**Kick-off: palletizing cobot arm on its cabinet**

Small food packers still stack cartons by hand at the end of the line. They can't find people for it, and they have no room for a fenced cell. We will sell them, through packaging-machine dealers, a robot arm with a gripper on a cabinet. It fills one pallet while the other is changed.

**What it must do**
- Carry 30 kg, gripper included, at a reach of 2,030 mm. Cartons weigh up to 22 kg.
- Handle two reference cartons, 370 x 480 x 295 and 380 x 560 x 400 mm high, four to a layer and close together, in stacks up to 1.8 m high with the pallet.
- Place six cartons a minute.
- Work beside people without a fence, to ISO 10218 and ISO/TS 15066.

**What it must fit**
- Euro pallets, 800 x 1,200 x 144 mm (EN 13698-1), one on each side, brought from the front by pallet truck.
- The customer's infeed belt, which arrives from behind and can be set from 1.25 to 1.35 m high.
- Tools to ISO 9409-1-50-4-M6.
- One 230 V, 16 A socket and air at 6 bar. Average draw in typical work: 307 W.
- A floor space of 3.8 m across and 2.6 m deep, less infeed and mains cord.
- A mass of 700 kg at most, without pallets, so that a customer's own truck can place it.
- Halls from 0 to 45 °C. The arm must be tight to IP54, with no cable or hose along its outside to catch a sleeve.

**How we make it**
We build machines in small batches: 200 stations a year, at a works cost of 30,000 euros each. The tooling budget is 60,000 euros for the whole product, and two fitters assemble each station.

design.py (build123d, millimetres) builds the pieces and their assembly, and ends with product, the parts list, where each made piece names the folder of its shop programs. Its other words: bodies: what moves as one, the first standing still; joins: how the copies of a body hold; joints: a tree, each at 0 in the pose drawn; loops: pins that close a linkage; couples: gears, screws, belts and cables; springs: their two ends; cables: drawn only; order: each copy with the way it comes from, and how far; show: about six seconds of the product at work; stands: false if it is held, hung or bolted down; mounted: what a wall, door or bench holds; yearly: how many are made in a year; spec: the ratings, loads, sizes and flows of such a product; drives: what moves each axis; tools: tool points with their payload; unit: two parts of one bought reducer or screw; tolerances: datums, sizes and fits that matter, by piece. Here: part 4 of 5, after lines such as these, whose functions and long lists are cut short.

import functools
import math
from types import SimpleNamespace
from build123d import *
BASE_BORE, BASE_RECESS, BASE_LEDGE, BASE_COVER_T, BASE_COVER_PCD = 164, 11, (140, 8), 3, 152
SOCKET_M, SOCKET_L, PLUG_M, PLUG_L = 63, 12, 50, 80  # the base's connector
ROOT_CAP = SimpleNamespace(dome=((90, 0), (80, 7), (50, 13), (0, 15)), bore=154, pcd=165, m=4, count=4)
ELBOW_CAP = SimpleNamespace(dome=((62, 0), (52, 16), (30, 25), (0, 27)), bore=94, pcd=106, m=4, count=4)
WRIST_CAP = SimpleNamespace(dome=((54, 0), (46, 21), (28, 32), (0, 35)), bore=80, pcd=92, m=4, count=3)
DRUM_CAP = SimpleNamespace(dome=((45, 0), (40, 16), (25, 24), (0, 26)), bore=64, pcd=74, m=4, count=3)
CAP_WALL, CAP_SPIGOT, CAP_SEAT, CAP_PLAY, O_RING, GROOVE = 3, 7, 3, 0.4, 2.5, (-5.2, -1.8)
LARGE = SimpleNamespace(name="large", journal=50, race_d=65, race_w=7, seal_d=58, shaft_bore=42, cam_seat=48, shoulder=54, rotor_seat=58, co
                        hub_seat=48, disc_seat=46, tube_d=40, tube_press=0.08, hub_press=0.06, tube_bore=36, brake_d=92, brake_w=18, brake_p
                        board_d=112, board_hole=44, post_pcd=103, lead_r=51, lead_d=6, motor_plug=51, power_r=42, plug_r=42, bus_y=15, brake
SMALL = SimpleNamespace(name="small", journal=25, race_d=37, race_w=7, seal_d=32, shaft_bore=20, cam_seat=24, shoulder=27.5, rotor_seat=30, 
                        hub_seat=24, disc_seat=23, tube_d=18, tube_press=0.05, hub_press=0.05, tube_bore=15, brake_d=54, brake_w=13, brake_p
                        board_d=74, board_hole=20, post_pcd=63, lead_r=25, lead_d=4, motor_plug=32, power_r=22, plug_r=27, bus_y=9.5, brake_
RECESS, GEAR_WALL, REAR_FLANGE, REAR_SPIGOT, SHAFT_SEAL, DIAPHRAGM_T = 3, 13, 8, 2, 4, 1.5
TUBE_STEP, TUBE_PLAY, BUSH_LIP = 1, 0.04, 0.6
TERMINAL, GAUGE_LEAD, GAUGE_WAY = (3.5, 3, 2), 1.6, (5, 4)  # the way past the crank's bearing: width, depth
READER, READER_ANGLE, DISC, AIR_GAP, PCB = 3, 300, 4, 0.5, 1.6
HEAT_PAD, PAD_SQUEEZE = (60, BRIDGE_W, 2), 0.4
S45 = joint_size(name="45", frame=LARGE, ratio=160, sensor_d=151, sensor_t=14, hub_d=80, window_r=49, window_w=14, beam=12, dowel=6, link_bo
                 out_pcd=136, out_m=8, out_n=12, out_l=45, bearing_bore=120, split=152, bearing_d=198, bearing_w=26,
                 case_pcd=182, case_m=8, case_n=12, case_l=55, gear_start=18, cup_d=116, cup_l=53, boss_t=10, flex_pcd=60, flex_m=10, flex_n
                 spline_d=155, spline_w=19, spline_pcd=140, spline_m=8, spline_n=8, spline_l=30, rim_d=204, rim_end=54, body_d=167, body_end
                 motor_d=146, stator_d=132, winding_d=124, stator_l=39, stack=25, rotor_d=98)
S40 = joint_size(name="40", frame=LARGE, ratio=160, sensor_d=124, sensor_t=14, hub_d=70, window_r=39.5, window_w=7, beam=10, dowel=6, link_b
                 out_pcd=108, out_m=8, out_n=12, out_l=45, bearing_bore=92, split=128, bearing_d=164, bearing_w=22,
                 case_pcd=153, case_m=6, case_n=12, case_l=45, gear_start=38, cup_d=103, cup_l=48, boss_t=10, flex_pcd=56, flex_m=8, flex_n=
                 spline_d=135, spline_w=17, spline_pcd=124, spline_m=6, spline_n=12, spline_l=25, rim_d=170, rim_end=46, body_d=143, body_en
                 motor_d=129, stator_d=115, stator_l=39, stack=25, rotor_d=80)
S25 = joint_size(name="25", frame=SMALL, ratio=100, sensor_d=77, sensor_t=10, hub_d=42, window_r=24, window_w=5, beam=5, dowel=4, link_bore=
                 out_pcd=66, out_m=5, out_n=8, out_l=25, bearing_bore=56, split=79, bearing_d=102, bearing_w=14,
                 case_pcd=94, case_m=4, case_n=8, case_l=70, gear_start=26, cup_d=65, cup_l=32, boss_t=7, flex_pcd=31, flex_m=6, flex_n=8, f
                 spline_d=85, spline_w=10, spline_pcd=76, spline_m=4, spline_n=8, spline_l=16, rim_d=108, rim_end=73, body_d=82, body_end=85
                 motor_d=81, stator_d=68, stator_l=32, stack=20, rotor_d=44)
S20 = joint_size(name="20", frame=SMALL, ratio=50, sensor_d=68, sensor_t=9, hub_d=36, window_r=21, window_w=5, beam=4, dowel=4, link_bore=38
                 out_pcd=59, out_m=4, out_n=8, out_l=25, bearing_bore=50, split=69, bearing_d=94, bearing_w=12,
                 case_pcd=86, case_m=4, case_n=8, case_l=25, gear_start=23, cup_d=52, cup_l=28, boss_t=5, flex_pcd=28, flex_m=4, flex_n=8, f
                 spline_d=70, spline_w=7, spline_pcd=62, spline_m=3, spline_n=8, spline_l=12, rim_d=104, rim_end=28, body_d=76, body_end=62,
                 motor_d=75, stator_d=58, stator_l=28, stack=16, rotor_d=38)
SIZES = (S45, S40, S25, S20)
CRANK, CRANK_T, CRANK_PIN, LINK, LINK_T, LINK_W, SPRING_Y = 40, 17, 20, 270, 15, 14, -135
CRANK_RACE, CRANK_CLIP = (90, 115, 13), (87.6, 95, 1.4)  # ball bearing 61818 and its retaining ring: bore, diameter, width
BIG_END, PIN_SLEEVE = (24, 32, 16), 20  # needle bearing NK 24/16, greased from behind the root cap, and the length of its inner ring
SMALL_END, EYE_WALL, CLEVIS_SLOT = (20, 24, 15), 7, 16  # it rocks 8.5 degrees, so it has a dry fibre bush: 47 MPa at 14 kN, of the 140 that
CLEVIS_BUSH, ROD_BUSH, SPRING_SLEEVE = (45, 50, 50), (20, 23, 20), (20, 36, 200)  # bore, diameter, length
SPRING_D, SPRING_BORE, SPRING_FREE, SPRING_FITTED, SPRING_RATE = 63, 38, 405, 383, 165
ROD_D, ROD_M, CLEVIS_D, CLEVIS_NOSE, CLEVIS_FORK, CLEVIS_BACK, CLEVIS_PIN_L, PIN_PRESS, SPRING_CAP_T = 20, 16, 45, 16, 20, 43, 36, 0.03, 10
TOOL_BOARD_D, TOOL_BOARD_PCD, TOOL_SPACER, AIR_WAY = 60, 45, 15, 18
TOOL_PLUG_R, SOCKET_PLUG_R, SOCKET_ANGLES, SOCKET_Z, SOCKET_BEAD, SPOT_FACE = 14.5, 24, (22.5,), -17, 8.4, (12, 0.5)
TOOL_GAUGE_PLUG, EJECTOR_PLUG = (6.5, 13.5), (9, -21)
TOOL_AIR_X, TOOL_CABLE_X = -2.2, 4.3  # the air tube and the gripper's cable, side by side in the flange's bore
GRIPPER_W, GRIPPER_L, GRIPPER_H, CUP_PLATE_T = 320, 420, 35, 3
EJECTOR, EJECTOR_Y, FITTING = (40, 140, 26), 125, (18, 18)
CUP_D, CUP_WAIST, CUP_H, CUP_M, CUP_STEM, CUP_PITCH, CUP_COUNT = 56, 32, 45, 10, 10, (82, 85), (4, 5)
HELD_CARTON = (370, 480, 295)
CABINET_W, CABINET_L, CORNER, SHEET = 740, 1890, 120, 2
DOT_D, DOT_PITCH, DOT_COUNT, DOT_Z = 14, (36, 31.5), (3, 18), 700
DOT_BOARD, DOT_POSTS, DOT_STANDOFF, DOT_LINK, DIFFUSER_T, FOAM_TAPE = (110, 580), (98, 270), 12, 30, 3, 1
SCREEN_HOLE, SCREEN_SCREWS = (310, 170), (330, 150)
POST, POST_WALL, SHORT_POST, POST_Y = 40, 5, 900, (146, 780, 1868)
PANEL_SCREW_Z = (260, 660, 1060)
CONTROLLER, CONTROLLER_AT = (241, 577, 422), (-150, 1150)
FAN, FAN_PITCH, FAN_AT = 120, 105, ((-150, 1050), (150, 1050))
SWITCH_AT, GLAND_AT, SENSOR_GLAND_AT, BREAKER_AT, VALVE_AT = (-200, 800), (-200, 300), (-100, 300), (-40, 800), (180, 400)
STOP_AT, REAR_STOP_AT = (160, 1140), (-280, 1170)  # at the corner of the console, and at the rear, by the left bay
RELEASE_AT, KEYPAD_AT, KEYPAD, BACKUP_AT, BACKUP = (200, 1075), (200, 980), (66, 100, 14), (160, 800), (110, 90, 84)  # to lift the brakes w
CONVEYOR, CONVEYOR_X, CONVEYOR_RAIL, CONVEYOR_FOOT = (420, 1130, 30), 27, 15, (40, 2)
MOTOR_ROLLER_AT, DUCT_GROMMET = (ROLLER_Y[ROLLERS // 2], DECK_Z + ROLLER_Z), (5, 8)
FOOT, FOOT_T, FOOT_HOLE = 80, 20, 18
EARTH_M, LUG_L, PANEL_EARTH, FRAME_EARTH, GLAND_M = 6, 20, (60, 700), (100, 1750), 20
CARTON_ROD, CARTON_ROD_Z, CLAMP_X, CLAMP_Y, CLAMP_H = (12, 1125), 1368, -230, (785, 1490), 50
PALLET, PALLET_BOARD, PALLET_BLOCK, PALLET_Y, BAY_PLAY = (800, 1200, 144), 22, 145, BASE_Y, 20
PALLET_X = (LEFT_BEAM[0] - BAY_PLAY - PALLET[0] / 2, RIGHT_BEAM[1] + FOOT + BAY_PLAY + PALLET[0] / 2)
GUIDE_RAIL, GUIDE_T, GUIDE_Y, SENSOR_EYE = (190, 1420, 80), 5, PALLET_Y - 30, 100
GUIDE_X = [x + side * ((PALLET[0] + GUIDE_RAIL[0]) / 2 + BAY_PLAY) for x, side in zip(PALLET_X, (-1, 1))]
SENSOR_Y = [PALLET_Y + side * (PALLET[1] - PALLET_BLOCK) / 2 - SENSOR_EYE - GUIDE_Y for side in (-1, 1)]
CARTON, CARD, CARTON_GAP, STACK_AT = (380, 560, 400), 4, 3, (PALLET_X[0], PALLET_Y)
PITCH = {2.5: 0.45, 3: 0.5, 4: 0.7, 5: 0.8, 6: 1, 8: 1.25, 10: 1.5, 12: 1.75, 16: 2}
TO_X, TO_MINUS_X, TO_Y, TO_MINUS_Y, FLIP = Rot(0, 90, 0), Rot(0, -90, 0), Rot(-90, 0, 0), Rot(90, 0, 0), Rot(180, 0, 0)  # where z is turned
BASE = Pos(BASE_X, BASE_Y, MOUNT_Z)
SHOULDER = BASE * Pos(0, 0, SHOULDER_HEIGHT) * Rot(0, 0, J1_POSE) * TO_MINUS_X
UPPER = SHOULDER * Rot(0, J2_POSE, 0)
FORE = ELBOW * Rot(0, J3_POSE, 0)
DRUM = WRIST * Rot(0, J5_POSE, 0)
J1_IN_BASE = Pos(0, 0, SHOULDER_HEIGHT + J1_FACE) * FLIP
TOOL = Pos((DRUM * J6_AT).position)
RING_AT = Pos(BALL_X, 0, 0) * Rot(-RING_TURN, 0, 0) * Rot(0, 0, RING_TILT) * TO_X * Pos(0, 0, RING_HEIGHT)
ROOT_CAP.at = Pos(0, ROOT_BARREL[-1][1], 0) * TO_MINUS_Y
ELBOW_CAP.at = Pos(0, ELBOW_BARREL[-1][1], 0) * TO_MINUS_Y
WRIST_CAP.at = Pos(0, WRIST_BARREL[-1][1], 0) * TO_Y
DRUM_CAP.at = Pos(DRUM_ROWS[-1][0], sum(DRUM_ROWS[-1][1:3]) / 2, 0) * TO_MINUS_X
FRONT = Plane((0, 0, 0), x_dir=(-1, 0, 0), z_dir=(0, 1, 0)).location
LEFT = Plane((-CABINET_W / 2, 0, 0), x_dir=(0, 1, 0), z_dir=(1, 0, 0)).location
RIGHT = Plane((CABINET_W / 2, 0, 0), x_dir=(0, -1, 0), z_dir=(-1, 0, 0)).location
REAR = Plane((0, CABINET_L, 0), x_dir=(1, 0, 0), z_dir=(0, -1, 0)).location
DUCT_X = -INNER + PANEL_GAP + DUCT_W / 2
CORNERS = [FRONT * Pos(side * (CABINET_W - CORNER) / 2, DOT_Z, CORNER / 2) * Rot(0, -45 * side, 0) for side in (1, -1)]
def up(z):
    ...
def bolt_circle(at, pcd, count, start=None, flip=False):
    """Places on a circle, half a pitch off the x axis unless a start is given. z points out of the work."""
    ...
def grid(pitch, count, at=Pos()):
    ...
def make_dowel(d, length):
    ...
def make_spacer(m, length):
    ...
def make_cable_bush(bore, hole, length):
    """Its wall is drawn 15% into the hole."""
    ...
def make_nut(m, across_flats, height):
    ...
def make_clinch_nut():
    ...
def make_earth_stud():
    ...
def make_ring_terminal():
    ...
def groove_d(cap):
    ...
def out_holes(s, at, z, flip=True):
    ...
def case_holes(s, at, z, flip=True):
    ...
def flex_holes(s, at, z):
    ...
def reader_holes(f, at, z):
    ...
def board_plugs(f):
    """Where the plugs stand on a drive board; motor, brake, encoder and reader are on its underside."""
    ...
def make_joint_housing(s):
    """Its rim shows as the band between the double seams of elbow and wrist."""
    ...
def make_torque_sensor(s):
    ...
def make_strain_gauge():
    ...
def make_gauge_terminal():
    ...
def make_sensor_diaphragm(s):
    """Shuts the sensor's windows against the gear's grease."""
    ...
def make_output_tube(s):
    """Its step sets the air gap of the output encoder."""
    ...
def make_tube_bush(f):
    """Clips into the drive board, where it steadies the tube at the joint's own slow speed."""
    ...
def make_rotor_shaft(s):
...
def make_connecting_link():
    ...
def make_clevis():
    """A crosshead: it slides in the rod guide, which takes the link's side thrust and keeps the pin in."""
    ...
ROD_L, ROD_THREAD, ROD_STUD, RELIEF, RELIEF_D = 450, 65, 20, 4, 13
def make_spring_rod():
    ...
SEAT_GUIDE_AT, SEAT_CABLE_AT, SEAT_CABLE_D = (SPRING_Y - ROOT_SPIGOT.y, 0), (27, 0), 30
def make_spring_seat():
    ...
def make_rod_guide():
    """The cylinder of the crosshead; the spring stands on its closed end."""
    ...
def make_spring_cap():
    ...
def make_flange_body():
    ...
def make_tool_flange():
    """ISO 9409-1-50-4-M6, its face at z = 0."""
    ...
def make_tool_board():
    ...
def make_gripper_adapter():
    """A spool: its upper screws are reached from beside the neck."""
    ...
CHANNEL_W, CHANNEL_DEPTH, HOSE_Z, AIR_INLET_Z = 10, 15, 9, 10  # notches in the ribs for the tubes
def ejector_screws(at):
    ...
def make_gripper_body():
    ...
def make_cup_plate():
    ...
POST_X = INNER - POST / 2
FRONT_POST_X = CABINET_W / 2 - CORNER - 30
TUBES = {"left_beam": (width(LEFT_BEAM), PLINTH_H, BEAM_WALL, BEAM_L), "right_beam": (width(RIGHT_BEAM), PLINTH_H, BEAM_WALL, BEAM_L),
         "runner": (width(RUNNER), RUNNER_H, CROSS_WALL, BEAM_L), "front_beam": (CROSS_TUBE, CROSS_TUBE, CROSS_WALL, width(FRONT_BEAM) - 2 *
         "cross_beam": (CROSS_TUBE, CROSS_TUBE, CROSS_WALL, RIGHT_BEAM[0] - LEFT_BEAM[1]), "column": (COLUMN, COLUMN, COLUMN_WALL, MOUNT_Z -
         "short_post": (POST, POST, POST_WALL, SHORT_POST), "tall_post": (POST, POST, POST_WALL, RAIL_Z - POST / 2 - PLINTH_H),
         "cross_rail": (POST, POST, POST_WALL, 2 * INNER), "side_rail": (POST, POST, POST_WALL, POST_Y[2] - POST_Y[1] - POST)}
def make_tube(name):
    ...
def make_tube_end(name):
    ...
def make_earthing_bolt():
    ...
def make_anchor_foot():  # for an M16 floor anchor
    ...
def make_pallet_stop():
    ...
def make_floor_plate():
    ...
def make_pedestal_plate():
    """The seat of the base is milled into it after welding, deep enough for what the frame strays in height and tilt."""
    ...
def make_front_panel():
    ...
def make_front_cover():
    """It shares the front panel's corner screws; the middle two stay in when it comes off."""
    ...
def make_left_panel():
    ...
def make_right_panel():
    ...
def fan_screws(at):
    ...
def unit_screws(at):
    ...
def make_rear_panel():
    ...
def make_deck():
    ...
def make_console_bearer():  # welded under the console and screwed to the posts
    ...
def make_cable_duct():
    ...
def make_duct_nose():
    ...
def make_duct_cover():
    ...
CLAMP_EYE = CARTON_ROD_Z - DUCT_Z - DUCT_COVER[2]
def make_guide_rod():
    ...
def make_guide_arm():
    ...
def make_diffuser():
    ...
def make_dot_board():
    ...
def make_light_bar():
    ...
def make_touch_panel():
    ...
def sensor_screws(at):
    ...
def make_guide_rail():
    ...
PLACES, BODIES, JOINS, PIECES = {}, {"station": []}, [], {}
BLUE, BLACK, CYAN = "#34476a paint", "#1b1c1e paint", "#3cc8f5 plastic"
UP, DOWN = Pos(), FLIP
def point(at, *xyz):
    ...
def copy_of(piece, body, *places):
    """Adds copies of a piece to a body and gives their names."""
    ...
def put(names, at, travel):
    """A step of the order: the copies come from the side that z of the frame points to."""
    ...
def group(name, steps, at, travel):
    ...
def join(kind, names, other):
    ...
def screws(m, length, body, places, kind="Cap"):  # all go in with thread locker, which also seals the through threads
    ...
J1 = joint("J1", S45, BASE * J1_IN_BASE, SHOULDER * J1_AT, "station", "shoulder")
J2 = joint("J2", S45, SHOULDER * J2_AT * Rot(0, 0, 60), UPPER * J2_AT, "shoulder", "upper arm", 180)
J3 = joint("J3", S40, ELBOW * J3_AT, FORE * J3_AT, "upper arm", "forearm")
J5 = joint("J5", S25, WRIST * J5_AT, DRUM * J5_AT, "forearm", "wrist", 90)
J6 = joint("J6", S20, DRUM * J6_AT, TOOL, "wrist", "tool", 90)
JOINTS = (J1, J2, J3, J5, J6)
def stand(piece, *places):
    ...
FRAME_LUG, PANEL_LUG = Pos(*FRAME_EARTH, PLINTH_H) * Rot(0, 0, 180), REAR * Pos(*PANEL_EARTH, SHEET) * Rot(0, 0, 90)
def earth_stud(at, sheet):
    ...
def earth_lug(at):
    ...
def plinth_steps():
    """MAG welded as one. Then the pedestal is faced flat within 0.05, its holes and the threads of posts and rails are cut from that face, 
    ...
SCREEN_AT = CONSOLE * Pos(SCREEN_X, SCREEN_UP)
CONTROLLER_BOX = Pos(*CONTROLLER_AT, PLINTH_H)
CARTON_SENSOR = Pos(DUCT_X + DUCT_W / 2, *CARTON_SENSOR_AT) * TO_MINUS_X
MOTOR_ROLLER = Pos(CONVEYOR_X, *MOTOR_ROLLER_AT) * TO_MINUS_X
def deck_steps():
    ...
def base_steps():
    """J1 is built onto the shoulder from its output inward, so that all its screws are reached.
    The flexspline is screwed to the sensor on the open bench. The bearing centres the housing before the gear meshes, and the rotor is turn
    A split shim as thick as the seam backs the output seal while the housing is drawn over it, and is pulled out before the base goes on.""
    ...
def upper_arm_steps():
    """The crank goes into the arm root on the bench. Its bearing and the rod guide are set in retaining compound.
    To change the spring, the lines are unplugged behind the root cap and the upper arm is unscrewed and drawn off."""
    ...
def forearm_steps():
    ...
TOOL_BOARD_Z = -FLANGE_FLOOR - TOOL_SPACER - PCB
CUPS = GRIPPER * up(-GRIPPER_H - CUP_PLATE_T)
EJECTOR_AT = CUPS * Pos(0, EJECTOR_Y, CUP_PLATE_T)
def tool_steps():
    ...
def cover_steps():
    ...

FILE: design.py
STOP, RELEASE, KEYS = (RIGHT * Pos(-y, z) for y, z in (STOP_AT, RELEASE_AT, KEYPAD_AT))
REAR_STOP = REAR * Pos(*REAR_STOP_AT)


def panel_steps():
    def fasten(at, xs, heights=PANEL_SCREW_Z):
        return screws(5, 10, "station", [at * Pos(x, z) * FLIP for x in xs for z in heights], "Button")

    def through_panel(piece, at):
        return [put(stand(piece, at), at * FLIP, 50), put(stand("Gland nut" if piece == "Cable gland" else "Panel nut", at * up(SHEET)), at, 50)]

    panel = stand("Front panel", FRONT)
    front = [{"put": panel}]
    for at in CORNERS:
        diffuser = stand("Diffuser", at * up(SHEET + FOAM_TAPE))
        tapes = join("glue", join("glue", stand("Foam tape", *grid(DOT_PITCH, (2, 1), at * up(SHEET))), panel), diffuser)
        front += [put(join("press", stand("Clinch standoff", *grid(DOT_POSTS, (2, 3), at)), panel), at * FLIP, 20), put(tapes, at, 20), put(diffuser, at, 20),
                  put(stand("Dot board", at * up(DOT_STANDOFF + PCB) * FLIP), at, 20), *screws(3, 6, "station", grid(DOT_POSTS, (2, 3), at * up(DOT_STANDOFF + PCB)))]
    back = stand("Rear panel", REAR)
    rear = [{"put": back}, earth_stud(REAR * Pos(*PANEL_EARTH), back), *earth_lug(PANEL_LUG), *through_panel("Main switch", REAR * Pos(*SWITCH_AT)),
            *through_panel("Cable gland", REAR * Pos(*GLAND_AT)), *through_panel("Cable gland", REAR * Pos(*SENSOR_GLAND_AT)), *through_panel("Stop button", REAR_STOP)]
    for piece, spot, holes in (*(("Fan", fan, fan_screws) for fan in FAN_AT), ("Circuit breaker", BREAKER_AT, unit_screws), ("Backup supply", BACKUP_AT, unit_screws), ("Air valve", VALVE_AT, unit_screws)):
        rear += [put(stand(piece, REAR * Pos(*spot, SHEET)), REAR, 40), *screws(4, 10, "station", holes(REAR * Pos(*spot)), "Button")]
    right = [{"put": stand("Right panel", RIGHT)}, *through_panel("Stop button", STOP), *through_panel("Release switch", RELEASE),
             put(stand("Release keypad", KEYS), KEYS * FLIP, 30), *screws(4, 10, "station", unit_screws(KEYS * up(SHEET) * FLIP), "Button")]
    posts, cover_at = (FRONT_POST_X, -FRONT_POST_X), FRONT * up(-SHEET)
    return [*group("front", front, FRONT * FLIP, 150), *fasten(FRONT, posts, PANEL_SCREW_Z[1:2]),
            put(stand("Front cover", cover_at), FRONT * FLIP, 20), *fasten(cover_at, posts, PANEL_SCREW_Z[::2]),
            *group("rear", rear, REAR * FLIP, 100), *fasten(REAR, (POST_X, -POST_X)),
            put(stand("Left panel", LEFT), LEFT * FLIP, 20), *fasten(LEFT, POST_Y),
            *group("right", right, RIGHT * FLIP, 60), *fasten(RIGHT, [-y for y in POST_Y])]


SENSORS = [Pos(x, GUIDE_Y + y, GUIDE_T) for x in GUIDE_X for y in SENSOR_Y]


def floor_steps():
    pallets, pitch = stand("Pallet", *[Pos(x, PALLET_Y) for x in PALLET_X]), [side + CARTON_GAP for side in CARTON[:2]]
    lower = join("rests", stand("Carton", *grid(pitch, (2, 2), Pos(*STACK_AT, PALLET[2]))), pallets)
    upper = stand("Carton", *grid(pitch, (2, 2), Pos(*STACK_AT, PALLET[2] + CARTON[2])))
    JOINS.extend([a, b, "rests"] for a, b in zip(upper, lower))
    return [put(stand("Guide rail", *[Pos(x, GUIDE_Y) for x in GUIDE_X]), UP, 100), put(stand("Pallet sensor", *SENSORS[:2]) + stand("Pallet sensor right", *SENSORS[2:]), UP, 100),
            *screws(4, 10, "station", [at for sensor in SENSORS for at in sensor_screws(sensor * up(6))], "Button"),
            put(pallets, TO_MINUS_Y, GUIDE_RAIL[1]), put(lower, UP, 50), put(upper, UP, 50),
            put(copy_of("Held carton", "tool", CUPS * up(-CUP_H - HELD_CARTON[2])), TO_MINUS_X, 400)]


ORDER = [*plinth_steps(), *deck_steps(), *base_steps(), *upper_arm_steps(), *forearm_steps(), *tool_steps(), *cover_steps(), *panel_steps(), *floor_steps()]


# ================================================================ cables
# The arm's lines run in a PTFE braid, tied at each board, with plugs and with slack for the joints' turns; only their ways are drawn
# The 48 V feeds are flat twin FEP leads, twice as wide as thick, and are drawn at their thickness, which is the diameter of one core
# The drive boards share their ground only by the feeds' minus cores, which no fuse or contactor opens; the data lead's screen is open where it reaches one
FEEDS = {"J1": 3.4, "J2": 3.4, "J3": 2.8, "J5": 2.3, "J6": 2.3}  # two cores each, of 4, 4, 2.5, 1.5 and 1.5 mm2
LANES = {"air": -5.8, "J6": -1.6, "J5": 0.8, "J3": 3.4, "bus": 6.8, "J2": -11, "gauges": -10}  # side by side in the hollow shafts and links
SMALL_LANES = {**LANES, "air": -4.3, "J6": 0.2, "bus": 3.7}
BEND, FLAT_PLUG, UPRIGHT_PLUG = 3.2, 4, 16  # radius in diameters; heights at which the leads leave a lying XT60 and an upright XT30
FEED_ARCH = 50  # J6's feed passes over the plug and lead of J5


def lead(d, finish, corners):
    """A cable along straight runs between (body, point), each corner rounded to its bend radius or as far as its runs allow."""
    bodies, points = [c[0] for c in corners], [Vector(c[1]) for c in corners]
    runs = [b - a for a, b in zip(points, points[1:])]
    need = [0, *(BEND * d * math.tan(math.radians(a.get_angle(b)) / 2) for a, b in zip(runs, runs[1:])), 0]
    share = [min(1, 0.98 * run.length / max(need[k] + need[k + 1], 0.01)) for k, run in enumerate(runs)]
    through = [(bodies[0], points[0], runs[0])]
    for k in range(1, len(runs)):
        back = need[k] * min(share[k - 1], share[k])
        ends = [(-back, runs[k - 1]), (back, runs[k])] if back > 0.5 else [(0, runs[k])]
        through += [(bodies[k], points[k] + run.normalized() * step, run) for step, run in ends]
    through.append((bodies[-1], points[-1], runs[-1]))
    return {"d": d, "finish": finish, "through": [[body, [round(v, 2) for v in p], [round(v, 4) for v in run.normalized()]] for body, p, run in through]}


def via(body, at, *points):
    return [(body, point(at, *p)) for p in points]


def lane(j, line):
    return (LANES if j.s.frame is LARGE else SMALL_LANES)[line]


def over_board(j, *points):
    """Points by their height above a joint's drive board."""
    return via(j.on, j.case * up(j.s.board + PCB), *points)


def flank(j):
    """Where the lines run along a joint's motor."""
    return -(j.s.motor_d / 2 + 5)


def beside_motor(j, *points):
    """The way up to the edge of a joint's board; the forearm brings the lines to J5 above it."""
    return [] if j is J5 else over_board(j, *points)


def arrive(j, line):
    """Along the joint's motor, round the edge of its board and into the plug."""
    f, x, side = j.s.frame, flank(j), lane(j, line)
    plugs = board_plugs(f)
    if line == "bus":
        return beside_motor(j, (x, side + 4, -14), (x, 24, 18)) + over_board(j, (*plugs.bus_in, 18), (*plugs.bus_in, 0))
    if f is LARGE:
        return beside_motor(j, (x, side, -20), (x, 0, FLAT_PLUG)) + over_board(j, (*plugs.power_in, FLAT_PLUG))
    return beside_motor(j, (x, side, -14), (x, side, 10)) + over_board(j, (*plugs.power_in, UPRIGHT_PLUG + 14), (*plugs.power_in, 0))


def hollow(j, line):
    return over_board(j, (0, lane(j, line), -10)) + via(j.moves, j.out, (0, lane(j, line), 10))


def leave(j, line):
    """From the plug on the board over to the hollow shaft, and through it."""
    f = j.s.frame
    plug, reach = board_plugs(f).bus_out if line == "bus" else board_plugs(f).power_out, 35 if j is J2 else 24
    return over_board(j, (*plug, 0), (*plug, reach - 4 * (j is J2)), (0, lane(j, line), reach)) + hollow(j, line)


def bypass(j, line):
    """A line that has no plug on the board passes beside the plugs and over it into the hollow shaft."""
    x, side, reach = flank(j), lane(j, line), 38 if j.s.frame is LARGE else FEED_ARCH if line in FEEDS else 28
    rise = ((x + 4, side + 34, -10), (x + 8, side + 34, reach - 10)) if j is J2 else ((x, side - 4, -14), (x, side - 7, reach - 13))
    return beside_motor(j, *rise) + over_board(j, (0, side, reach)) + hollow(j, line)


def through_link(j, line):
    """The way from a joint's output to the next joint."""
    side = lane(j, line)
    if j is J1:
        return via("shoulder", SHOULDER, (-124, side, 0), (-90, 22 + side, 46))
    if j is J2:
        return via("upper arm", UPPER, (0, -162, -side), (70, -162, -side), (118, -144 + side, -40), (152, -100 + side, -31), (200, -78, -side), (330, -78, -side),
                   (540, -88, -28 - side), (680, -140 + side, -52), (790, -205 + side, -30), (840, -226, side), (886, -232, side), (903, -258, side))
    if j is J3:
        return via("forearm", FORE, (0, -20, side), (200, 0, side), (500, side, 0), (790, 0, -side), (848, -4, -2 * side))
    if j is J5:
        return via("wrist", DRUM, (0, -215, -side), (8, -248, 0.5 * side))
    return via("tool", TOOL, (0, side, -4))


def from_socket(line, last):
    """A line from the base's socket through the joints before the last."""
    corners = over_board(J1, (0, LANES[line], SOCKET_BACK)) + hollow(J1, line) + through_link(J1, line)
    for j in JOINTS[1:last]:
        corners += bypass(j, line) + through_link(j, line)
    return corners


SOCKET_BACK = J1_IN_BASE.position.Z - S45.board - PCB - (BASE_RECESS - BASE_COVER_T + SOCKET_L)
BASE_PLUG = BASE * up(BASE_RECESS - BASE_COVER_T - PLUG_L)


def arm_lines():
    plug, inlet = BASE_PLUG, board_plugs(LARGE).power_in
    trunk = via("station", CONTROLLER_BOX, (0, -200, CONTROLLER[2]), (0, -200, 560)) + via("station", plug, (-30, 260, -330), (0, 0, -160), (0, 0, 0))
    supply = via("station", REAR * Pos(*VALVE_AT), (30, 0, 57), (30, 0, 150)) + via("station", plug, (-20, 400, -400), (0, -11, -230), (0, -11, 0))
    first = over_board(J1, (-24, 0, SOCKET_BACK), (-24, 0, 27.5), (flank(J1), 0, 27.5), (flank(J1), 0, FLAT_PLUG), (*inlet, FLAT_PLUG))
    cables = [lead(16, "black rubber", trunk), lead(6, "blue plastic", supply), lead(FEEDS["J1"], "orange rubber", first)]
    cables += [lead(FEEDS[j.tag], "orange rubber", from_socket(j.tag, k) + arrive(j, j.tag)) for k, j in enumerate(JOINTS[1:], 1)]
    bus_in = board_plugs(LARGE).bus_in
    cables.append(lead(4, "green rubber", over_board(J1, (-24, bus_in[1], SOCKET_BACK), (-24, bus_in[1], 32), (*bus_in, 14), (*bus_in, 0))))
    for line, finish, joints, tool_x in (("bus", "green rubber", JOINTS, -TOOL_PLUG_R), ("J6", "orange rubber", (J6,), TOOL_PLUG_R)):
        ends = [arrive(j, line) for j in joints[1:]] + [via("tool", TOOL, (tool_x, 0, -14), (tool_x, 0, TOOL_BOARD_Z + PCB))]
        for j, end in zip(joints, ends):
            cables.append(lead(FEEDS.get(line, 4 if j in (J1, J2) else 3), finish, leave(j, line) + through_link(j, line) + end))
    air = via("tool", TOOL, (TOOL_AIR_X, 0, TOOL_BOARD_Z)) + via("tool", EJECTOR_AT, (TOOL_AIR_X, -EJECTOR_Y, AIR_INLET_Z), (0, -EJECTOR[1] / 2, AIR_INLET_Z))
    return [*cables, lead(6, "blue plastic", from_socket("air", len(JOINTS)) + air)]


def gripper_lines():
    """A chain of tubes from each side of the ejector, cup by cup; and the ejector's cable."""
    tubes, level = [], CUPS * up(CUP_PLATE_T + HOSE_Z)
    for side in (1, -1):
        cups = [Vector(side * i * CUP_PITCH[0], k * CUP_PITCH[1]) for i, rows in ((0.5, (2, 1, -1, -2)), (1.5, range(-2, 3))) for k in rows]
        for k, (a, b) in enumerate(zip([Vector(side * (EJECTOR[0] / 2 + 2), EJECTOR_Y), *cups], cups)):
            rim = (b - a).normalized() * FITTING[0] / 2
            tubes.append(lead(8, "blue plastic", via("tool", level, a + rim * (k > 0), b - rim)))
    cable = via("tool", TOOL, (*EJECTOR_PLUG, TOOL_BOARD_Z + PCB), (*EJECTOR_PLUG, -15), (TOOL_CABLE_X, 0, -15))
    cable += via("tool", EJECTOR_AT, (TOOL_CABLE_X, -EJECTOR_Y, 3), (0, -EJECTOR[1] / 2, 3))  # under the air tube
    return [*tubes, lead(4, "black rubber", cable)]


def joint_leads(j):
    """Motor, brake and motor encoder, each to its plug on the drive board."""
    s, f, plugs = j.s, j.s.frame, board_plugs(j.s.frame)

    def straight(plug, start):
        return lead(2.5, "black rubber", via(j.on, j.case, (*plug, start), (*plug, s.board)))
    phase = [(0, f.lead_r, s.stator_start + s.stator_l), (0, f.lead_r, s.brake_start + 3.5), (*plugs.motor, s.brake_start + 10), (*plugs.motor, s.board)]
    motor = [lead(0.45 * f.lead_d, "black rubber", via(j.on, j.case * Pos(at.position), *phase)) for at in bolt_circle(Pos(), 0.53 * f.lead_d, 3)]
    return [*motor, straight(plugs.brake, s.brake_end), straight(plugs.encoder, s.brake_end + READER)]


def gauge_leads():
    """Each torque sensor is read by the board on the link that turns with it, so its screened lead crosses no joint. It is tied into the braid."""
    def from_terminal(j, length):
        return via(j.moves, j.terminal, (0, 0, -TERMINAL[2]), (0, 0, -length))

    def to_board(j):
        x, y = board_plugs(j.s.frame).gauges
        return beside_motor(j, (flank(j), -17, -14), (flank(j) + 8, y, 12)) + over_board(j, (x, y, 12), (x, y, 0))
    hole = GAUGE_GROOVE[1][0]
    past_crank = via(J2.moves, J2.terminal, (TERMINAL[0] / 2, 0, -1.2), (10, 0, -1.2)) + via(J2.moves, J2.out, (-56, 0, -1.6), (hole, 0, -1.6), (hole, 0, -56))
    ways = [from_terminal(J1, 34) + via(J1.moves, SHOULDER, (-90, 4, 48)) + to_board(J2),
            past_crank + through_link(J2, "gauges") + to_board(J3),
            from_terminal(J3, 70) + through_link(J3, "gauges")[1:] + to_board(J5),
            from_terminal(J5, 55) + via(J5.moves, DRUM, (8, -248, -17)) + to_board(J6),
            from_terminal(J6, 10) + via(J6.moves, TOOL, *[(*TOOL_GAUGE_PLUG, TOOL_BOARD_Z + PCB + z) for z in (6, 0)])]
    return [lead(GAUGE_LEAD, "white rubber", corners) for corners in ways]


def station_leads():
    def from_controller(k, d, at, depth, slack=60):
        """From the k-th socket on the controller to the back of a unit."""
        x, y = 80 - 40 * (k % 5), 100 * (k // 5)
        return lead(d, "grey rubber", via("station", CONTROLLER_BOX, (x, y, CONTROLLER[2]), (x, y, CONTROLLER[2] + 120 + 12 * k)) + via("station", at, (0, 0, depth + slack), (0, 0, depth)))
    switch, breaker, gland = (REAR * Pos(*spot) for spot in (SWITCH_AT, BREAKER_AT, GLAND_AT))
    cables = [lead(9, "black rubber", via("station", gland, (0, 4.5 - GLAND_AT[1], -400), (0, 4.5 - GLAND_AT[1], -120), (0, 0, -80), (0, 0, 110)) + via("station", switch, (0, -5, 110), (0, -5, 45))),
              lead(8, "black rubber", via("station", switch, (0, 5, 45), (0, 5, 90)) + via("station", breaker, (0, 34, 110), (0, 34, 52))),
              from_controller(9, 8, breaker * Pos(0, -34), 52), from_controller(5, 4, REAR * Pos(VALVE_AT[0] + 30, VALVE_AT[1] + 25), 57),
              from_controller(0, 5, STOP, 45, 420), from_controller(7, 5, REAR_STOP, 45),
              from_controller(2, 6, SCREEN_AT * Pos(-80, 0) * FLIP, 18),
              *[from_controller(8 - 2 * k, 5, REAR * Pos(*fan), 40) for k, fan in enumerate(FAN_AT)],
              *[from_controller(4 - 3 * k, 4, at, DOT_STANDOFF + PCB, 60) for k, at in enumerate(CORNERS[:1])],
              lead(4, "grey rubber", [corner for at, y, depths in zip(CORNERS, (DOT_LINK, 0), ((0, 70), (70, 0))) for corner in via("station", at, *[(0, y, DOT_STANDOFF + PCB + z) for z in depths])]),
              lead(4, "yellow rubber", via("station", breaker, (18, 34, 52), (18, 34, 90)) + via("station", PANEL_LUG, (70, 0, 60), (50, 0, 2.8), (LUG_L, 0, 2.8))),
              lead(4, "yellow rubber", via("station", breaker, (18, -34, 52), (18, -34, 100)) + via("station", FRAME_LUG, (70, 0, 80), (60, 0, 2.8), (LUG_L, 0, 2.8)))]
    backup = REAR * Pos(*BACKUP_AT, SHEET + BACKUP[2])
    cables += [from_controller(3, 4, backup * Pos(-30, 0), 0),
               lead(4, "red rubber", via("station", backup, (30, 0, 0), (30, 0, 100)) + via("station", RELEASE, (-700, 0, 390), (0, 5, 390), (0, 5, 45))),
               lead(4, "red rubber", via("station", RELEASE, (0, -5, 45), (0, -5, 80)) + via("station", KEYS, (0, 5, 80), (0, 5, 20))),
               lead(4, "red rubber", via("station", KEYS, (0, -5, 20), (0, -5, 150)) + via("station", BASE_PLUG, (-11, 0, -90), (-11, 0, 0)))]
    for d, start, y, socket_x in ((3, CARTON_SENSOR * up(40), POST_Y[1] + 340, -80), (DUCT_GROMMET[0], MOTOR_ROLLER * up(CONVEYOR[0] / 2), POST_Y[1] + 360, -40)):  # down the duct
        _, along, z = start.position
        cables.append(lead(d, "black rubber", via("station", Pos(), start.position, (DUCT_X, along, z), (DUCT_X, y, z), (DUCT_X, y, 900))
                           + via("station", CONTROLLER_BOX, (socket_x, -100, CONTROLLER[2] + 100), (socket_x, -100, CONTROLLER[2]))))
    for k, (sensor, inlet) in enumerate(zip(SENSORS, grid((3.1, 3.1), (2, 2), Pos(*SENSOR_GLAND_AT)))):  # along the rail, behind the pallet and in by one gland
        (x, y, _), (gland_x, gland_z, _), back, z = sensor.position, inlet.position, CABINET_L + FOOT + 20 + 8 * k, 7 + 4 * (k % 2)
        floor = via("station", Pos(), (x + 65, y + 190, z), (x + 65, back, z), (gland_x, back, z), (gland_x, back, gland_z), (gland_x, CONTROLLER_AT[1] + CONTROLLER[1] / 2, gland_z))
        cables.append(lead(3, "black rubber", via("station", sensor, (0, 125, 100), (0, 150, 100)) + floor))
    return cables


def light_lead():
    plug = board_plugs(LARGE).light
    return lead(2.5, "black rubber", via("shoulder", J2.case, (*plug, S45.board + PCB), (*plug, S45.board + 22)) + via("shoulder", SHOULDER * RING_AT, (*LIGHT_PLUG, -9), (*LIGHT_PLUG, LIGHT_BOARD_Z - PCB)))


# ================================================================ the list of pieces
def made(name, material, finish, threads=(), **more):
    PIECES[name] = {"folder": name.lower().replace(" ", "_"), "material": material, "finish": finish, **more, **({"threads": threads} if threads else {})}


def bought(name, what, finish, grams, threads=(), **more):
    PIECES[name] = {"bought": what, "finish": finish, "grams": grams, **more, **({"threads": threads} if threads else {})}


def thread(places, m, length, male=False, pitch=None):
    return [{"male": male, "d": m, "pitch": pitch or PITCH[m], "from": point(at), "to": point(at, 0, 0, -length)} for at in places]


ALU, CAST, ALLOY, S235, DC01 = "aluminium 6061-T6", "aluminium A356", "alloy steel 42CrMo4", "mild steel S235", "steel DC01"  # the foundry heat-treats the castings to T6
GEAR_GRAMS = ((1100, 720, 480), (750, 580, 370), (175, 150, 95), (88, 80, 55))  # circular spline, wave generator, flexspline
for size, gear_g, race_g in zip(SIZES, GEAR_GRAMS, (3700, 2350, 590, 430)):
    n = " " + size.name
    made("Joint housing" + n, ALU, "aluminium" if size is S45 else BLUE)
    made("Torque sensor" + n, ALLOY, "steel")
    made("Rotor shaft" + n, ALLOY, "steel")
    made("Output tube" + n, "steel C45", "steel")
    made("Sensor diaphragm" + n, "rubber NBR", "black rubber")
    gear = f"strain wave gear set size {size.name}, {size.ratio}:1, cup type"
    bought("Circular spline" + n, gear, "steel", gear_g[0])
    bought("Wave generator" + n, gear, "steel", gear_g[1])
    bought("Flexspline" + n, gear, "steel", gear_g[2], thread(flex_holes(size, Pos(), 0), size.flex_m, size.boss_t))
    race = f"crossed roller bearing {size.bearing_bore} x {size.bearing_d} x {size.bearing_w}"  # made to order, like its seal; the rollers are left out
    bought("Output bearing inner" + n, race, "steel", round(0.36 * race_g), thread(out_holes(size, Pos(), 0), size.out_m, size.bearing_w))
    bought("Output bearing outer" + n, race, "steel", round(0.64 * race_g))
    bought("Output seal" + n, f"lip seal {size.sensor_d} x {size.bearing_d} x 3.5", "black rubber", size.bearing_d // 6, material="rubber NBR")
    if size is S45:
        bought("Base bearing inner", race + ", outer ring tapped", "steel", round(0.36 * race_g))
        bought("Base bearing outer", race + ", outer ring tapped", "steel", round(0.64 * race_g), thread(case_holes(size, Pos(), size.bearing_w, False), size.case_m, size.bearing_w))

for size, rating, grams in ((S45, "1550 W 7 N m", 1600), (S40, "1200 W 4.5 N m", 1200), (S25, "400 W 1.3 N m", 360), (S20, "250 W 0.75 N m", 240)):
    n, motor = " " + size.name, f"frameless servo motor {size.stator_d} x {size.stack}, 48 V {rating}"
    made("Rear flange" + n, ALU, "aluminium")
    bought("Stator" + n, motor, "copper", round(0.75 * grams))
    bought("Rotor" + n, motor, "steel", round(0.25 * grams))
for frame, scale_g in ((LARGE, 4), (SMALL, 1)):
    n, race = " " + frame.name, f"ball bearing {frame.race}-2RS, {frame.journal} x {frame.race_d} x {frame.race_w}"
    made("Drive board" + n, "FR4", "green")
    bought("Rotor bearing inner" + n, race, "steel", 4 + 4 * scale_g)
    bought("Rotor bearing outer" + n, race, "steel", 8 + 6 * scale_g)
    bought("Shaft seal" + n, f"shaft seal {frame.journal} x {frame.seal_d} x {SHAFT_SEAL}", "black rubber", 1 + scale_g, material="rubber FKM")
    bought("Bearing shim" + n, f"ground shim ring {frame.race_d - 5} x {frame.race_d}, 0.8 to 1.2 thick in steps of 0.02", "steel", 2.4 + 0.3 * scale_g)
    bought("Tube seal" + n, f"shaft seal {frame.tube_d} x {frame.cam_seat} x {SHAFT_SEAL}", "black rubber", scale_g, material="rubber FKM")
    bought("Tube bush" + n, f"slit polymer clip bearing {frame.tube_d - TUBE_STEP} x {frame.board_hole} for {PCB} sheet", "grey plastic", scale_g / 3, material="acetal (POM)")
    bought("Lead bush" + n, f"silicone cable grommet {frame.lead_d} x {frame.lead_d + 2}", "black rubber", 0.3, material="silicone")
    brake = f"spring-applied holding brake {frame.brake_nm} N m, 24 V, hollow shaft"  # made to order; its disc floats on the hub, and is drawn as one with it
    bought("Brake body" + n, brake, "blackened steel", 130 * scale_g, thread(reader_holes(frame, Pos(), frame.brake_w), 2.5, 7))
    bought("Brake disc" + n, brake, "steel", 12 * scale_g)
    bought("Motor encoder disc" + n, f"incremental optical encoder disc {frame.disc_d} mm on hub", "chrome", 4 * scale_g)
    bought("Motor encoder reader" + n, f"optical encoder read head for a {frame.disc_d} mm disc, 3.3 V", "green plastic", 1 + scale_g)
    bought("Output encoder ring" + n, f"absolute magnetic encoder ring {frame.disc_d} mm, 20 bit", "blackened steel", 9 * scale_g)
for name, length in (("Board spacer large", S45.board - S45.brake_start), ("Board spacer small", S25.board - S25.brake_start), ("Tool board spacer", TOOL_SPACER)):
    bought(name, f"hexagon spacer M3 x {length:g}, male and female", "brass", length / 5, thread([Pos()], 3, 6, True) + thread([up(length)], 3, 8))
made("Heat bridge", ALU, "aluminium")
bought("Thermal pad", "thermal putty pad {} x {} x {}, 3 W/mK, insulating, self-adhesive".format(*HEAT_PAD), "grey rubber", 3, material="silicone")
bought("Output encoder reader", "absolute magnetic encoder read head, 3.3 V, SPI", "black plastic", 1)
bought("Strain gauge", "foil shear strain gauge pair, 350 ohm", "orange plastic", 0.01)  # the enamelled wires that are bonded from each to the terminal are left out
bought("Gauge terminal", "bondable solder terminal, four pads, with strain relief for its lead", "green plastic", 0.05)

for name in ("Base", "Base cover"):
    made(name, ALU, "aluminium")
HYBRID = "IP67, 48 V, ten 50 A contacts, six for signals and 24 V, earth and one air coupling"
bought("Base socket", "hybrid panel socket " + HYBRID, "nickel", 140, thread([up(SOCKET_L)], SOCKET_M, SOCKET_L, True, 1.5) + thread([up(7)], PLUG_M, 12, False, 1.5))
bought("Base plug", "hybrid cable plug " + HYBRID, "nickel", 320, thread([up(5)], PLUG_M, 10, True, 1.5))
bought("Socket nut", f"lock nut M{SOCKET_M} x 1.5", "nickel", 55, thread([up(6)], SOCKET_M, 6, False, 1.5))
for name in ("Shoulder", "Arm root", "Upper arm", "Elbow housing", "Forearm", "Wrist housing", "Wrist link"):
    made(name, CAST, BLUE)
for name, cap in (("Root cap", ROOT_CAP), ("Elbow cap", ELBOW_CAP), ("Wrist cap", WRIST_CAP), ("Drum cap", DRUM_CAP)):
    made(name, "PA12", BLUE)
    PIECES[name + " O-ring"] = {"bought": f"ORING {groove_d(cap):g}x{O_RING}"}
for name in ("Forearm cover", "Shoulder cap"):
    made(name, "PA12", BLUE)
made("Cover gasket", "foam", "black rubber")  # closed-cell EPDM, self-adhesive, drawn at its free thickness
made("Light ring", "resin", "white plastic")
PIECES["Light ring O-ring"] = {"bought": f"ORING {groove_d(RING_SEAT):g}x{O_RING}"}
for name in ("Light board", "Tool board", "Dot board"):
    made(name, "FR4", "green")
PIECES["Tapping screw"] = {"bought": "TAPPING 2.9x9.5"}

made("Anchor", ALLOY, "blackened steel")
for name in ("Connecting link", "Spring seat"):
    made(name, "structural steel S355", "blackened steel")
for name in ("Anchor shaft", "Crank", "Crank spacer", "Spring cap"):
    made(name, ALLOY, "steel")
made("Clevis", ALLOY, "steel", thread([up(CLEVIS_BACK)], ROD_M, CLEVIS_BACK - CLEVIS_FORK))
made("Spring rod", ALLOY, "steel", thread([up(-RELIEF)], ROD_M, ROD_STUD - RELIEF, True) + thread([up(ROD_L)], ROD_M, ROD_THREAD - RELIEF, True))
made("Rod guide", ALU, "aluminium")
bought("Harness bush", f"cable grommet {SEAT_CABLE_D - 4} x {SEAT_CABLE_D}", "black rubber", 2, material="rubber NBR")
bought("Die spring", f"die spring {SPRING_D} x {SPRING_FREE}, extra heavy, {SPRING_RATE} N/mm, free length {SPRING_FREE}", "yellow paint", 4000, material="spring steel")  # wound to order
bought("Spring sleeve", "nylon spring guide sleeve {} x {} x {}".format(*SPRING_SLEEVE), "white plastic", 160, material="PA6")
PIECES["Preload nut"] = {"bought": f"ISO7040 M{ROD_M}"}
for name, grams in (("Crank bearing inner", 110), ("Crank bearing outer", 170)):
    bought(name, "ball bearing 61818-2RS, {} x {} x {}".format(*CRANK_RACE), "steel", grams)
bought("Crank clip", f"spiral retaining ring for a {CRANK_RACE[0]} mm shaft", "steel", 12, material="spring steel")
bought("Crank needle bearing", "needle roller bearing NK 24/16, {} x {} x {}, greased".format(*BIG_END), "steel", 32)
bought("Needle inner ring", f"hardened inner ring IR {CRANK_PIN} x {BIG_END[0]} x {PIN_SLEEVE}, for clearance C3", "steel", 21)  # the press fit in the link closes the outer ring
bought("Crank washer", "wide washer 9 x 28 x 3", "zinc steel", 13)
bought("Small end bush", "filament-wound PTFE plain bush {} x {} x {}, maintenance-free, 42 kN dynamic, 60 kN static".format(*SMALL_END), "black plastic", 4)
bought("Clevis pin", f"dowel pin {SMALL_END[0]} p6 x {CLEVIS_PIN_L}, hardened and ground", "steel", 88)
for name, (bore, d, length) in (("Clevis bush", CLEVIS_BUSH), ("Rod bush", ROD_BUSH)):  # drawn at their fitted size
    bought(name, f"wrapped PTFE-lined plain bush {bore} x {d} x {length}", "bronze", round((d**2 - bore**2) * length / 175))

for name in ("Wrist coupling", "Flange body", "Tool flange"):
    made(name, ALU, "aluminium")
for name in ("Gripper adapter", "Gripper body", "Cup plate"):
    made(name, ALU, BLACK)
bought("Tool connector", "M8 panel socket, 8 poles, 24 V 3 A", "nickel", 8, thread([Pos()], 8, 10, True, 1))
bought("Suction cup", f"bellows suction cup {CUP_D} mm, polyurethane, M10 stem with check valve", "#1fb0ee plastic", 25, thread([up(CUP_STEM)], CUP_M, CUP_STEM, True))
bought("Cup fitting", "push-in fitting, M10 female with seal, two swivelling ports for 8 mm tube", "black plastic", 11, thread([FLIP], CUP_M, 12))
# 0.7 L in cups and tubes reach -60 kPa in half a second. Its valve is open at rest, so it sucks on when the power fails.
bought("Vacuum ejector", "compact two-stage vacuum ejector 140 L/min, 6 bar, -85 kPa, 24 V, with suction, blow-off and non-return valves, silencer and vacuum switch",
       "black plastic", 220, thread(ejector_screws(Pos()), 4, 11))
bought("Air grommet", "two-hole sealing grommet for a 6 mm tube and a 4 mm cable", "black rubber", 3, material="rubber NBR")

for name in (*(n.replace("_", " ").capitalize() for n in TUBES), "Left beam end", "Right beam end", "Runner end", "Front beam end", "Floor plate", "Pedestal plate", "Anchor foot",
             "Pallet stop", "Console bearer", "Guide rail"):
    made(name, S235, BLACK)
for name in ("Front panel", "Front cover", "Left panel", "Right panel", "Rear panel", "Deck", "Cable duct", "Duct nose"):
    made(name, DC01, BLACK)
made("Duct cover", "acetal (POM)", "black plastic")
for name in ("Guide rod", "Guide arm"):
    made(name, "stainless steel 304", "steel")
bought("Guide clamp", "conveyor guide rail clamp for a 12 mm rod, M10 stud", "steel", 150, thread([Pos()], 10, 14, True) + thread([up(CLAMP_H)], 6, CLAMP_H - CLAMP_EYE))
for name, grams in (("Pick conveyor", 9000), ("Motor roller", 1100)):
    bought(name, f"driven roller conveyor {CONVEYOR[0]} x {CONVEYOR[1]} with end stop and side fence, geared motor roller 48 V 35 W with driver and encoder", "zinc steel", grams)
bought("Duct grommet", "cable grommet {} x {}".format(*DUCT_GROMMET), "black rubber", 0.3, material="rubber NBR")
bought("Carton sensor", "photoelectric proximity sensor M12 x 1, 24 V", "nickel", 25, thread([up(40)], 12, 40, True, 1))
bought("Sensor nut", "lock nut M12 x 1", "nickel", 4, thread([up(4)], 12, 4, False, 1))
made("Diffuser", "acrylic", CYAN)
bought("Foam tape", "double-sided acrylic foam tape 12 x 1", "grey plastic", 5, material="foam")
made("Light bar", "acrylic", "#9beaf2 plastic")  # lit by the touch panel under it
PIECES["Clinch standoff"], PIECES["Earthing bolt"] = {"bought": f"STANDOFF M3x{DOT_STANDOFF}"}, {"bought": "ISO4017 M16x25", "finish": "blackened steel"}
for name, standard in (("Earthing nut", "ISO4032 M16"), ("Clinch nut", "CLINCH M4"), ("Earth stud", f"STUD M{EARTH_M}x16"), ("Earth stud nut", f"ISO4032 M{EARTH_M}")):
    PIECES[name] = {"bought": standard}
bought("Ring terminal", "crimp ring terminal M6, 2.5 mm2", "tin", 2, material="copper")
bought("Wide washer", "wide washer 4.3 x 12 x 1", "blackened steel", 0.8)
BUSHING = thread([up(12)], 22, 12, True, 1.5)
bought("Touch panel", "touch panel 15 inch, 24 V 15 W", "#3a4046 plastic", 1400, thread(grid(SCREEN_SCREWS, (2, 2), FLIP), 4, 5))
bought("Controller", "robot controller IP54, 230 V in, 48 V 60 A (120 A peak) in six fused feeds and 24 V 2 A out, with safety contactors and brake resistor", "light grey paint", 17000)
bought("Fan", "fan 120 x 38, 24 V 5 W", "black plastic", 250, thread(fan_screws(Pos()), 4, 12))
bought("Circuit breaker", "circuit breaker 2 poles 230 V 16 A, with earth terminal, on 35 mm rail", "light grey plastic", 280, thread(unit_screws(Pos()), 4, 12))
bought("Air valve", "filter regulator with normally open 3/2 solenoid valve, 10 bar, 24 V 2 W", "aluminium", 750, thread(unit_screws(Pos()), 4, 12))
bought("Stop button", "emergency stop button 40 mm, two NC contacts, 24 V", "red plastic", 70, BUSHING)
bought("Main switch", "rotary main switch 2 poles 230 V 20 A", "red plastic", 110, BUSHING)
bought("Backup supply", "DC UPS 24 V 2.5 A with sealed lead battery 0.8 Ah, charger and fuse", "light grey plastic", 1000, thread(unit_screws(Pos()), 4, 12))
bought("Release switch", "rotary selector switch 22 mm with guard collar, 24 V 3 A", "yellow plastic", 60, BUSHING)
bought("Release keypad", "CAN keypad with five hold-to-run keys, 24 V, IP67", "black plastic", 110, thread(unit_screws(FLIP), 4, 10))
bought("Cable gland", f"cable gland M{GLAND_M} x 1.5 with strain relief", "black plastic", 15, thread([up(12)], GLAND_M, 12, True, 1.5))  # the sensors' one has a four-hole insert
bought("Gland nut", f"lock nut M{GLAND_M} x 1.5", "black plastic", 3, thread([up(6)], GLAND_M, 6, False, 1.5))
bought("Panel nut", "lock nut M22 x 1.5", "black plastic", 3, thread([up(5)], 22, 5, False, 1.5))
for name in ("Pallet sensor", "Pallet sensor right"):
    bought(name, "side-looking photoelectric pallet sensor on its stand, 24 V", "#1fb0ee plastic", 450)
bought("Pallet", "Euro pallet 800 x 1200", "pine", 25000, material="pine", prop=True)
bought("Carton", "carton", "#cfa06c card", 900, material="card", prop=True)
bought("Held carton", "carton, small", "#cfa06c card", 500, material="card", prop=True)


def copies(piece, shape):
    return [at * shape for at in PLACES[piece]]


if __name__ == "__main__":
    assembly = Compound(children=[
        *copies("Joint housing 45", make_joint_housing(S45)),  # Joint housing 45
        *copies("Rotor shaft 45", make_rotor_shaft(S45)),  # Rotor shaft 45
        *copies("Torque sensor 45", make_torque_sensor(S45)),  # Torque sensor 45
        *copies("Output tube 45", make_output_tube(S45)),  # Output tube 45
        *copies("Sensor diaphragm 45", make_sensor_diaphragm(S45)),  # Sensor diaphragm 45
        *copies("Drive board large", make_drive_board(LARGE)),  # Drive board large
        *copies("Rear flange 45", make_rear_flange(S45)),  # Rear flange 45
        *copies("Joint housing 40", make_joint_housing(S40)),  # Joint housing 40
        *copies("Rotor shaft 40", make_rotor_shaft(S40)),  # Rotor shaft 40
        *copies("Torque sensor 40", make_torque_sensor(S40)),  # Torque sensor 40
        *copies("Output tube 40", make_output_tube(S40)),  # Output tube 40
        *copies("Rear flange 40", make_rear_flange(S40)),  # Rear flange 40
        *copies("Sensor diaphragm 40", make_sensor_diaphragm(S40)),  # Sensor diaphragm 40
        *copies("Joint housing 25", make_joint_housing(S25)),  # Joint housing 25
        *copies("Rotor shaft 25", make_rotor_shaft(S25)),  # Rotor shaft 25
        *copies("Torque sensor 25", make_torque_sensor(S25)),  # Torque sensor 25
        *copies("Output tube 25", make_output_tube(S25)),  # Output tube 25
        *copies("Sensor diaphragm 25", make_sensor_diaphragm(S25)),  # Sensor diaphragm 25
        *copies("Drive board small", make_drive_board(SMALL)),  # Drive board small
        *copies("Rear flange 25", make_rear_flange(S25)),  # Rear flange 25
        *copies("Joint housing 20", make_joint_housing(S20)),  # Joint housing 20
        *copies("Rotor shaft 20", make_rotor_shaft(S20)),  # Rotor shaft 20
        *copies("Torque sensor 20", make_torque_sensor(S20)),  # Torque sensor 20
        *copies("Output tube 20", make_output_tube(S20)),  # Output tube 20
        *copies("Sensor diaphragm 20", make_sensor_diaphragm(S20)),  # Sensor diaphragm 20
        *copies("Rear flange 20", make_rear_flange(S20)),  # Rear flange 20
        *copies("Runner", make_tube("runner")),  # Runner
        *copies("Runner end", make_tube_end("runner")),  # Runner end
        *copies("Left beam", make_tube("left_beam")),  # Left beam
        *copies("Left beam end", make_tube_end("left_beam")),  # Left beam end
        *copies("Right beam", make_tube("right_beam")),  # Right beam
        *copies("Right beam end", make_tube_end("right_beam")),  # Right beam end
        *copies("Cross beam", make_tube("cross_beam")),  # Cross beam
        *copies("Front beam", make_tube("front_beam")),  # Front beam
        *copies("Front beam end", make_tube_end("front_beam")),  # Front beam end
        *copies("Floor plate", make_floor_plate()),  # Floor plate
        *copies("Column", make_tube("column")),  # Column
        *copies("Pedestal plate", make_pedestal_plate()),  # Pedestal plate
        *copies("Short post", make_tube("short_post")),  # Short post
        *copies("Tall post", make_tube("tall_post")),  # Tall post
        *copies("Cross rail", make_tube("cross_rail")),  # Cross rail
        *copies("Side rail", make_tube("side_rail")),  # Side rail
        *copies("Anchor foot", make_anchor_foot()),  # Anchor foot
        *copies("Pallet stop", make_pallet_stop()),  # Pallet stop
        *copies("Deck", make_deck()),  # Deck
        *copies("Console bearer", make_console_bearer()),  # Console bearer
        *copies("Cable duct", make_cable_duct()),  # Cable duct
        *copies("Duct nose", make_duct_nose()),  # Duct nose
        *copies("Light bar", make_light_bar()),  # Light bar
        *copies("Duct cover", make_duct_cover()),  # Duct cover
        *copies("Guide rod", make_guide_rod()),  # Guide rod
        *copies("Guide arm", make_guide_arm()),  # Guide arm
        *copies("Shoulder", make_shoulder()),  # Shoulder
        *copies("Anchor", make_anchor()),  # Anchor
        *copies("Base", make_base()),  # Base
        *copies("Base cover", make_base_cover()),  # Base cover
        *copies("Anchor shaft", make_anchor_shaft()),  # Anchor shaft
        *copies("Crank", make_crank()),  # Crank
        *copies("Crank spacer", make_crank_spacer()),  # Crank spacer
        *copies("Connecting link", make_connecting_link()),  # Connecting link
        *copies("Clevis", make_clevis()),  # Clevis
        *copies("Spring seat", make_spring_seat()),  # Spring seat
        *copies("Spring rod", make_spring_rod()),  # Spring rod
        *copies("Arm root", make_arm_root()),  # Arm root
        *copies("Rod guide", make_rod_guide()),  # Rod guide
        *copies("Spring cap", make_spring_cap()),  # Spring cap
        *copies("Upper arm", make_upper_arm()),  # Upper arm
        *copies("Elbow housing", make_elbow_housing()),  # Elbow housing
        *copies("Forearm", make_forearm()),  # Forearm
        *copies("Wrist housing", make_wrist_housing()),  # Wrist housing
        *copies("Wrist coupling", make_wrist_coupling()),  # Wrist coupling
        *copies("Wrist link", make_wrist_link()),  # Wrist link
        *copies("Tool flange", make_tool_flange()),  # Tool flange
        *copies("Gripper body", make_gripper_body()),  # Gripper body
        *copies("Cup plate", make_cup_plate()),  # Cup plate
        *copies("Flange body", make_flange_body()),  # Flange body
        *copies("Tool board", make_tool_board()),  # Tool board
        *copies("Gripper adapter", make_gripper_adapter()),  # Gripper adapter
        *copies("Light ring", make_light_ring()),  # Light ring
        *copies("Forearm cover", make_forearm_cover()),  # Forearm cover
        *copies("Cover gasket", make_cover_gasket()),  # Cover gasket
        *copies("Shoulder cap", make_shoulder_cap()),  # Shoulder cap
        *copies("Light board", make_light_board()),  # Light board
        *copies("Root cap", make_cap(ROOT_CAP)),  # Root cap
        *copies("Elbow cap", make_cap(ELBOW_CAP)),  # Elbow cap
        *copies("Wrist cap", make_cap(WRIST_CAP)),  # Wrist cap
        *copies("Drum cap", make_cap(DRUM_CAP)),  # Drum cap
        *copies("Front panel", make_front_panel()),  # Front panel
        *copies("Front cover", make_front_cover()),  # Front cover
        *copies("Diffuser", make_diffuser()),  # Diffuser
        *copies("Dot board", make_dot_board()),  # Dot board
        *copies("Rear panel", make_rear_panel()),  # Rear panel
        *copies("Left panel", make_left_panel()),  # Left panel
        *copies("Right panel", make_right_panel()),  # Right panel
        *copies("Guide rail", make_guide_rail()),  # Guide rail
        *copies("Stator 45", make_stator(S45)),  # Stator 45
        *copies("Rotor 45", make_rotor(S45)),  # Rotor 45
        *copies("Wave generator 45", make_wave_generator(S45)),  # Wave generator 45
        *copies("Flexspline 45", make_flexspline(S45)),  # Flexspline 45
        *copies("Lead bush large", make_cable_bush(LARGE.lead_d, LARGE.lead_d + 2, REAR_FLANGE + REAR_SPIGOT)),  # Lead bush large
        *copies("Shaft seal large", make_shaft_seal(LARGE)),  # Shaft seal large
        *copies("Rotor bearing inner large", make_rotor_bearing_inner(LARGE)),  # Rotor bearing inner large
        *copies("Rotor bearing outer large", make_rotor_bearing_outer(LARGE)),  # Rotor bearing outer large
        *copies("Tube bush large", make_tube_bush(LARGE)),  # Tube bush large
        *copies("Tube seal large", make_tube_seal(LARGE)),  # Tube seal large
        *copies("Bearing shim large", make_bearing_shim(LARGE)),  # Bearing shim large
        *copies("Brake body large", make_brake_body(LARGE)),  # Brake body large
        *copies("Brake disc large", make_brake_disc(LARGE)),  # Brake disc large
        *copies("Motor encoder reader large", make_motor_encoder_reader(LARGE)),  # Motor encoder reader large
        *copies("Motor encoder disc large", make_motor_encoder_disc(LARGE)),  # Motor encoder disc large
        *copies("Circular spline 45", make_circular_spline(S45)),  # Circular spline 45
        *copies("Strain gauge", make_strain_gauge()),  # Strain gauge
        *copies("Gauge terminal", make_gauge_terminal()),  # Gauge terminal
        *copies("Base bearing inner", make_base_bearing_inner()),  # Base bearing inner
        *copies("Base bearing outer", make_base_bearing_outer()),  # Base bearing outer
        *copies("Output seal 45", make_output_seal(S45)),  # Output seal 45
        *copies("Output encoder reader", make_output_encoder_reader()),  # Output encoder reader
        *copies("Output encoder ring large", make_output_encoder_ring(LARGE)),  # Output encoder ring large
        *copies("Board spacer large", make_spacer(3, S45.board - S45.brake_start)),  # Board spacer large
        *copies("Heat bridge", make_heat_bridge()),  # Heat bridge
        *copies("Thermal pad", make_thermal_pad()),  # Thermal pad
        *copies("Output bearing inner 45", make_output_bearing_inner(S45)),  # Output bearing inner 45
        *copies("Output bearing outer 45", make_output_bearing_outer(S45)),  # Output bearing outer 45
        *copies("Stator 40", make_stator(S40)),  # Stator 40
        *copies("Rotor 40", make_rotor(S40)),  # Rotor 40
        *copies("Wave generator 40", make_wave_generator(S40)),  # Wave generator 40
        *copies("Flexspline 40", make_flexspline(S40)),  # Flexspline 40
        *copies("Circular spline 40", make_circular_spline(S40)),  # Circular spline 40
        *copies("Output bearing inner 40", make_output_bearing_inner(S40)),  # Output bearing inner 40
        *copies("Output bearing outer 40", make_output_bearing_outer(S40)),  # Output bearing outer 40
        *copies("Output seal 40", make_output_seal(S40)),  # Output seal 40
        *copies("Stator 25", make_stator(S25)),  # Stator 25
        *copies("Rotor 25", make_rotor(S25)),  # Rotor 25
        *copies("Wave generator 25", make_wave_generator(S25)),  # Wave generator 25
        *copies("Flexspline 25", make_flexspline(S25)),  # Flexspline 25
        *copies("Lead bush small", make_cable_bush(SMALL.lead_d, SMALL.lead_d + 2, REAR_FLANGE + REAR_SPIGOT)),  # Lead bush small
        *copies("Shaft seal small", make_shaft_seal(SMALL)),  # Shaft seal small
        *copies("Rotor bearing inner small", make_rotor_bearing_inner(SMALL)),  # Rotor bearing inner small
        *copies("Rotor bearing outer small", make_rotor_bearing_outer(SMALL)),  # Rotor bearing outer small
        *copies("Tube bush small", make_tube_bush(SMALL)),  # Tube bush small
        *copies("Tube seal small", make_tube_seal(SMALL)),  # Tube seal small
        *copies("Bearing shim small", make_bearing_shim(SMALL)),  # Bearing shim small
        *copies("Brake body small", make_brake_body(SMALL)),  # Brake body small
        *copies("Brake disc small", make_brake_disc(SMALL)),  # Brake disc small
        *copies("Motor encoder reader small", make_motor_encoder_reader(SMALL)),  # Motor encoder reader small
        *copies("Motor encoder disc small", make_motor_encoder_disc(SMALL)),  # Motor encoder disc small
        *copies("Circular spline 25", make_circular_spline(S25)),  # Circular spline 25
        *copies("Output bearing inner 25", make_output_bearing_inner(S25)),  # Output bearing inner 25
        *copies("Output bearing outer 25", make_output_bearing_outer(S25)),  # Output bearing outer 25
        *copies("Output seal 25", make_output_seal(S25)),  # Output seal 25
        *copies("Output encoder ring small", make_output_encoder_ring(SMALL)),  # Output encoder ring small
        *copies("Board spacer small", make_spacer(3, S25.board - S25.brake_start)),  # Board spacer small
        *copies("Stator 20", make_stator(S20)),  # Stator 20
        *copies("Rotor 20", make_rotor(S20)),  # Rotor 20
        *copies("Wave generator 20", make_wave_generator(S20)),  # Wave generator 20
        *copies("Flexspline 20", make_flexspline(S20)),  # Flexspline 20
        *copies("Circular spline 20", make_circular_spline(S20)),  # Circular spline 20
        *copies("Output bearing inner 20", make_output_bearing_inner(S20)),  # Output bearing inner 20
        *copies("Output bearing outer 20", make_output_bearing_outer(S20)),  # Output bearing outer 20
        *copies("Output seal 20", make_output_seal(S20)),  # Output seal 20
        *copies("Earthing nut", make_nut(16, 24, 14.8)),  # Earthing nut
        *copies("Earth stud", make_earth_stud()),  # Earth stud
        *copies("Earthing bolt", make_earthing_bolt()),  # Earthing bolt
        *copies("Ring terminal", make_ring_terminal()),  # Ring terminal

        *copies("Earth stud nut", make_nut(EARTH_M, 10, 5.2)),  # Earth stud nut
        *copies("Dowel 8x20", make_dowel(8, 20)),  # Dowel 8x20
        *copies("Touch panel", make_touch_panel()),  # Touch panel
        *copies("Clinch nut", make_clinch_nut()),  # Clinch nut
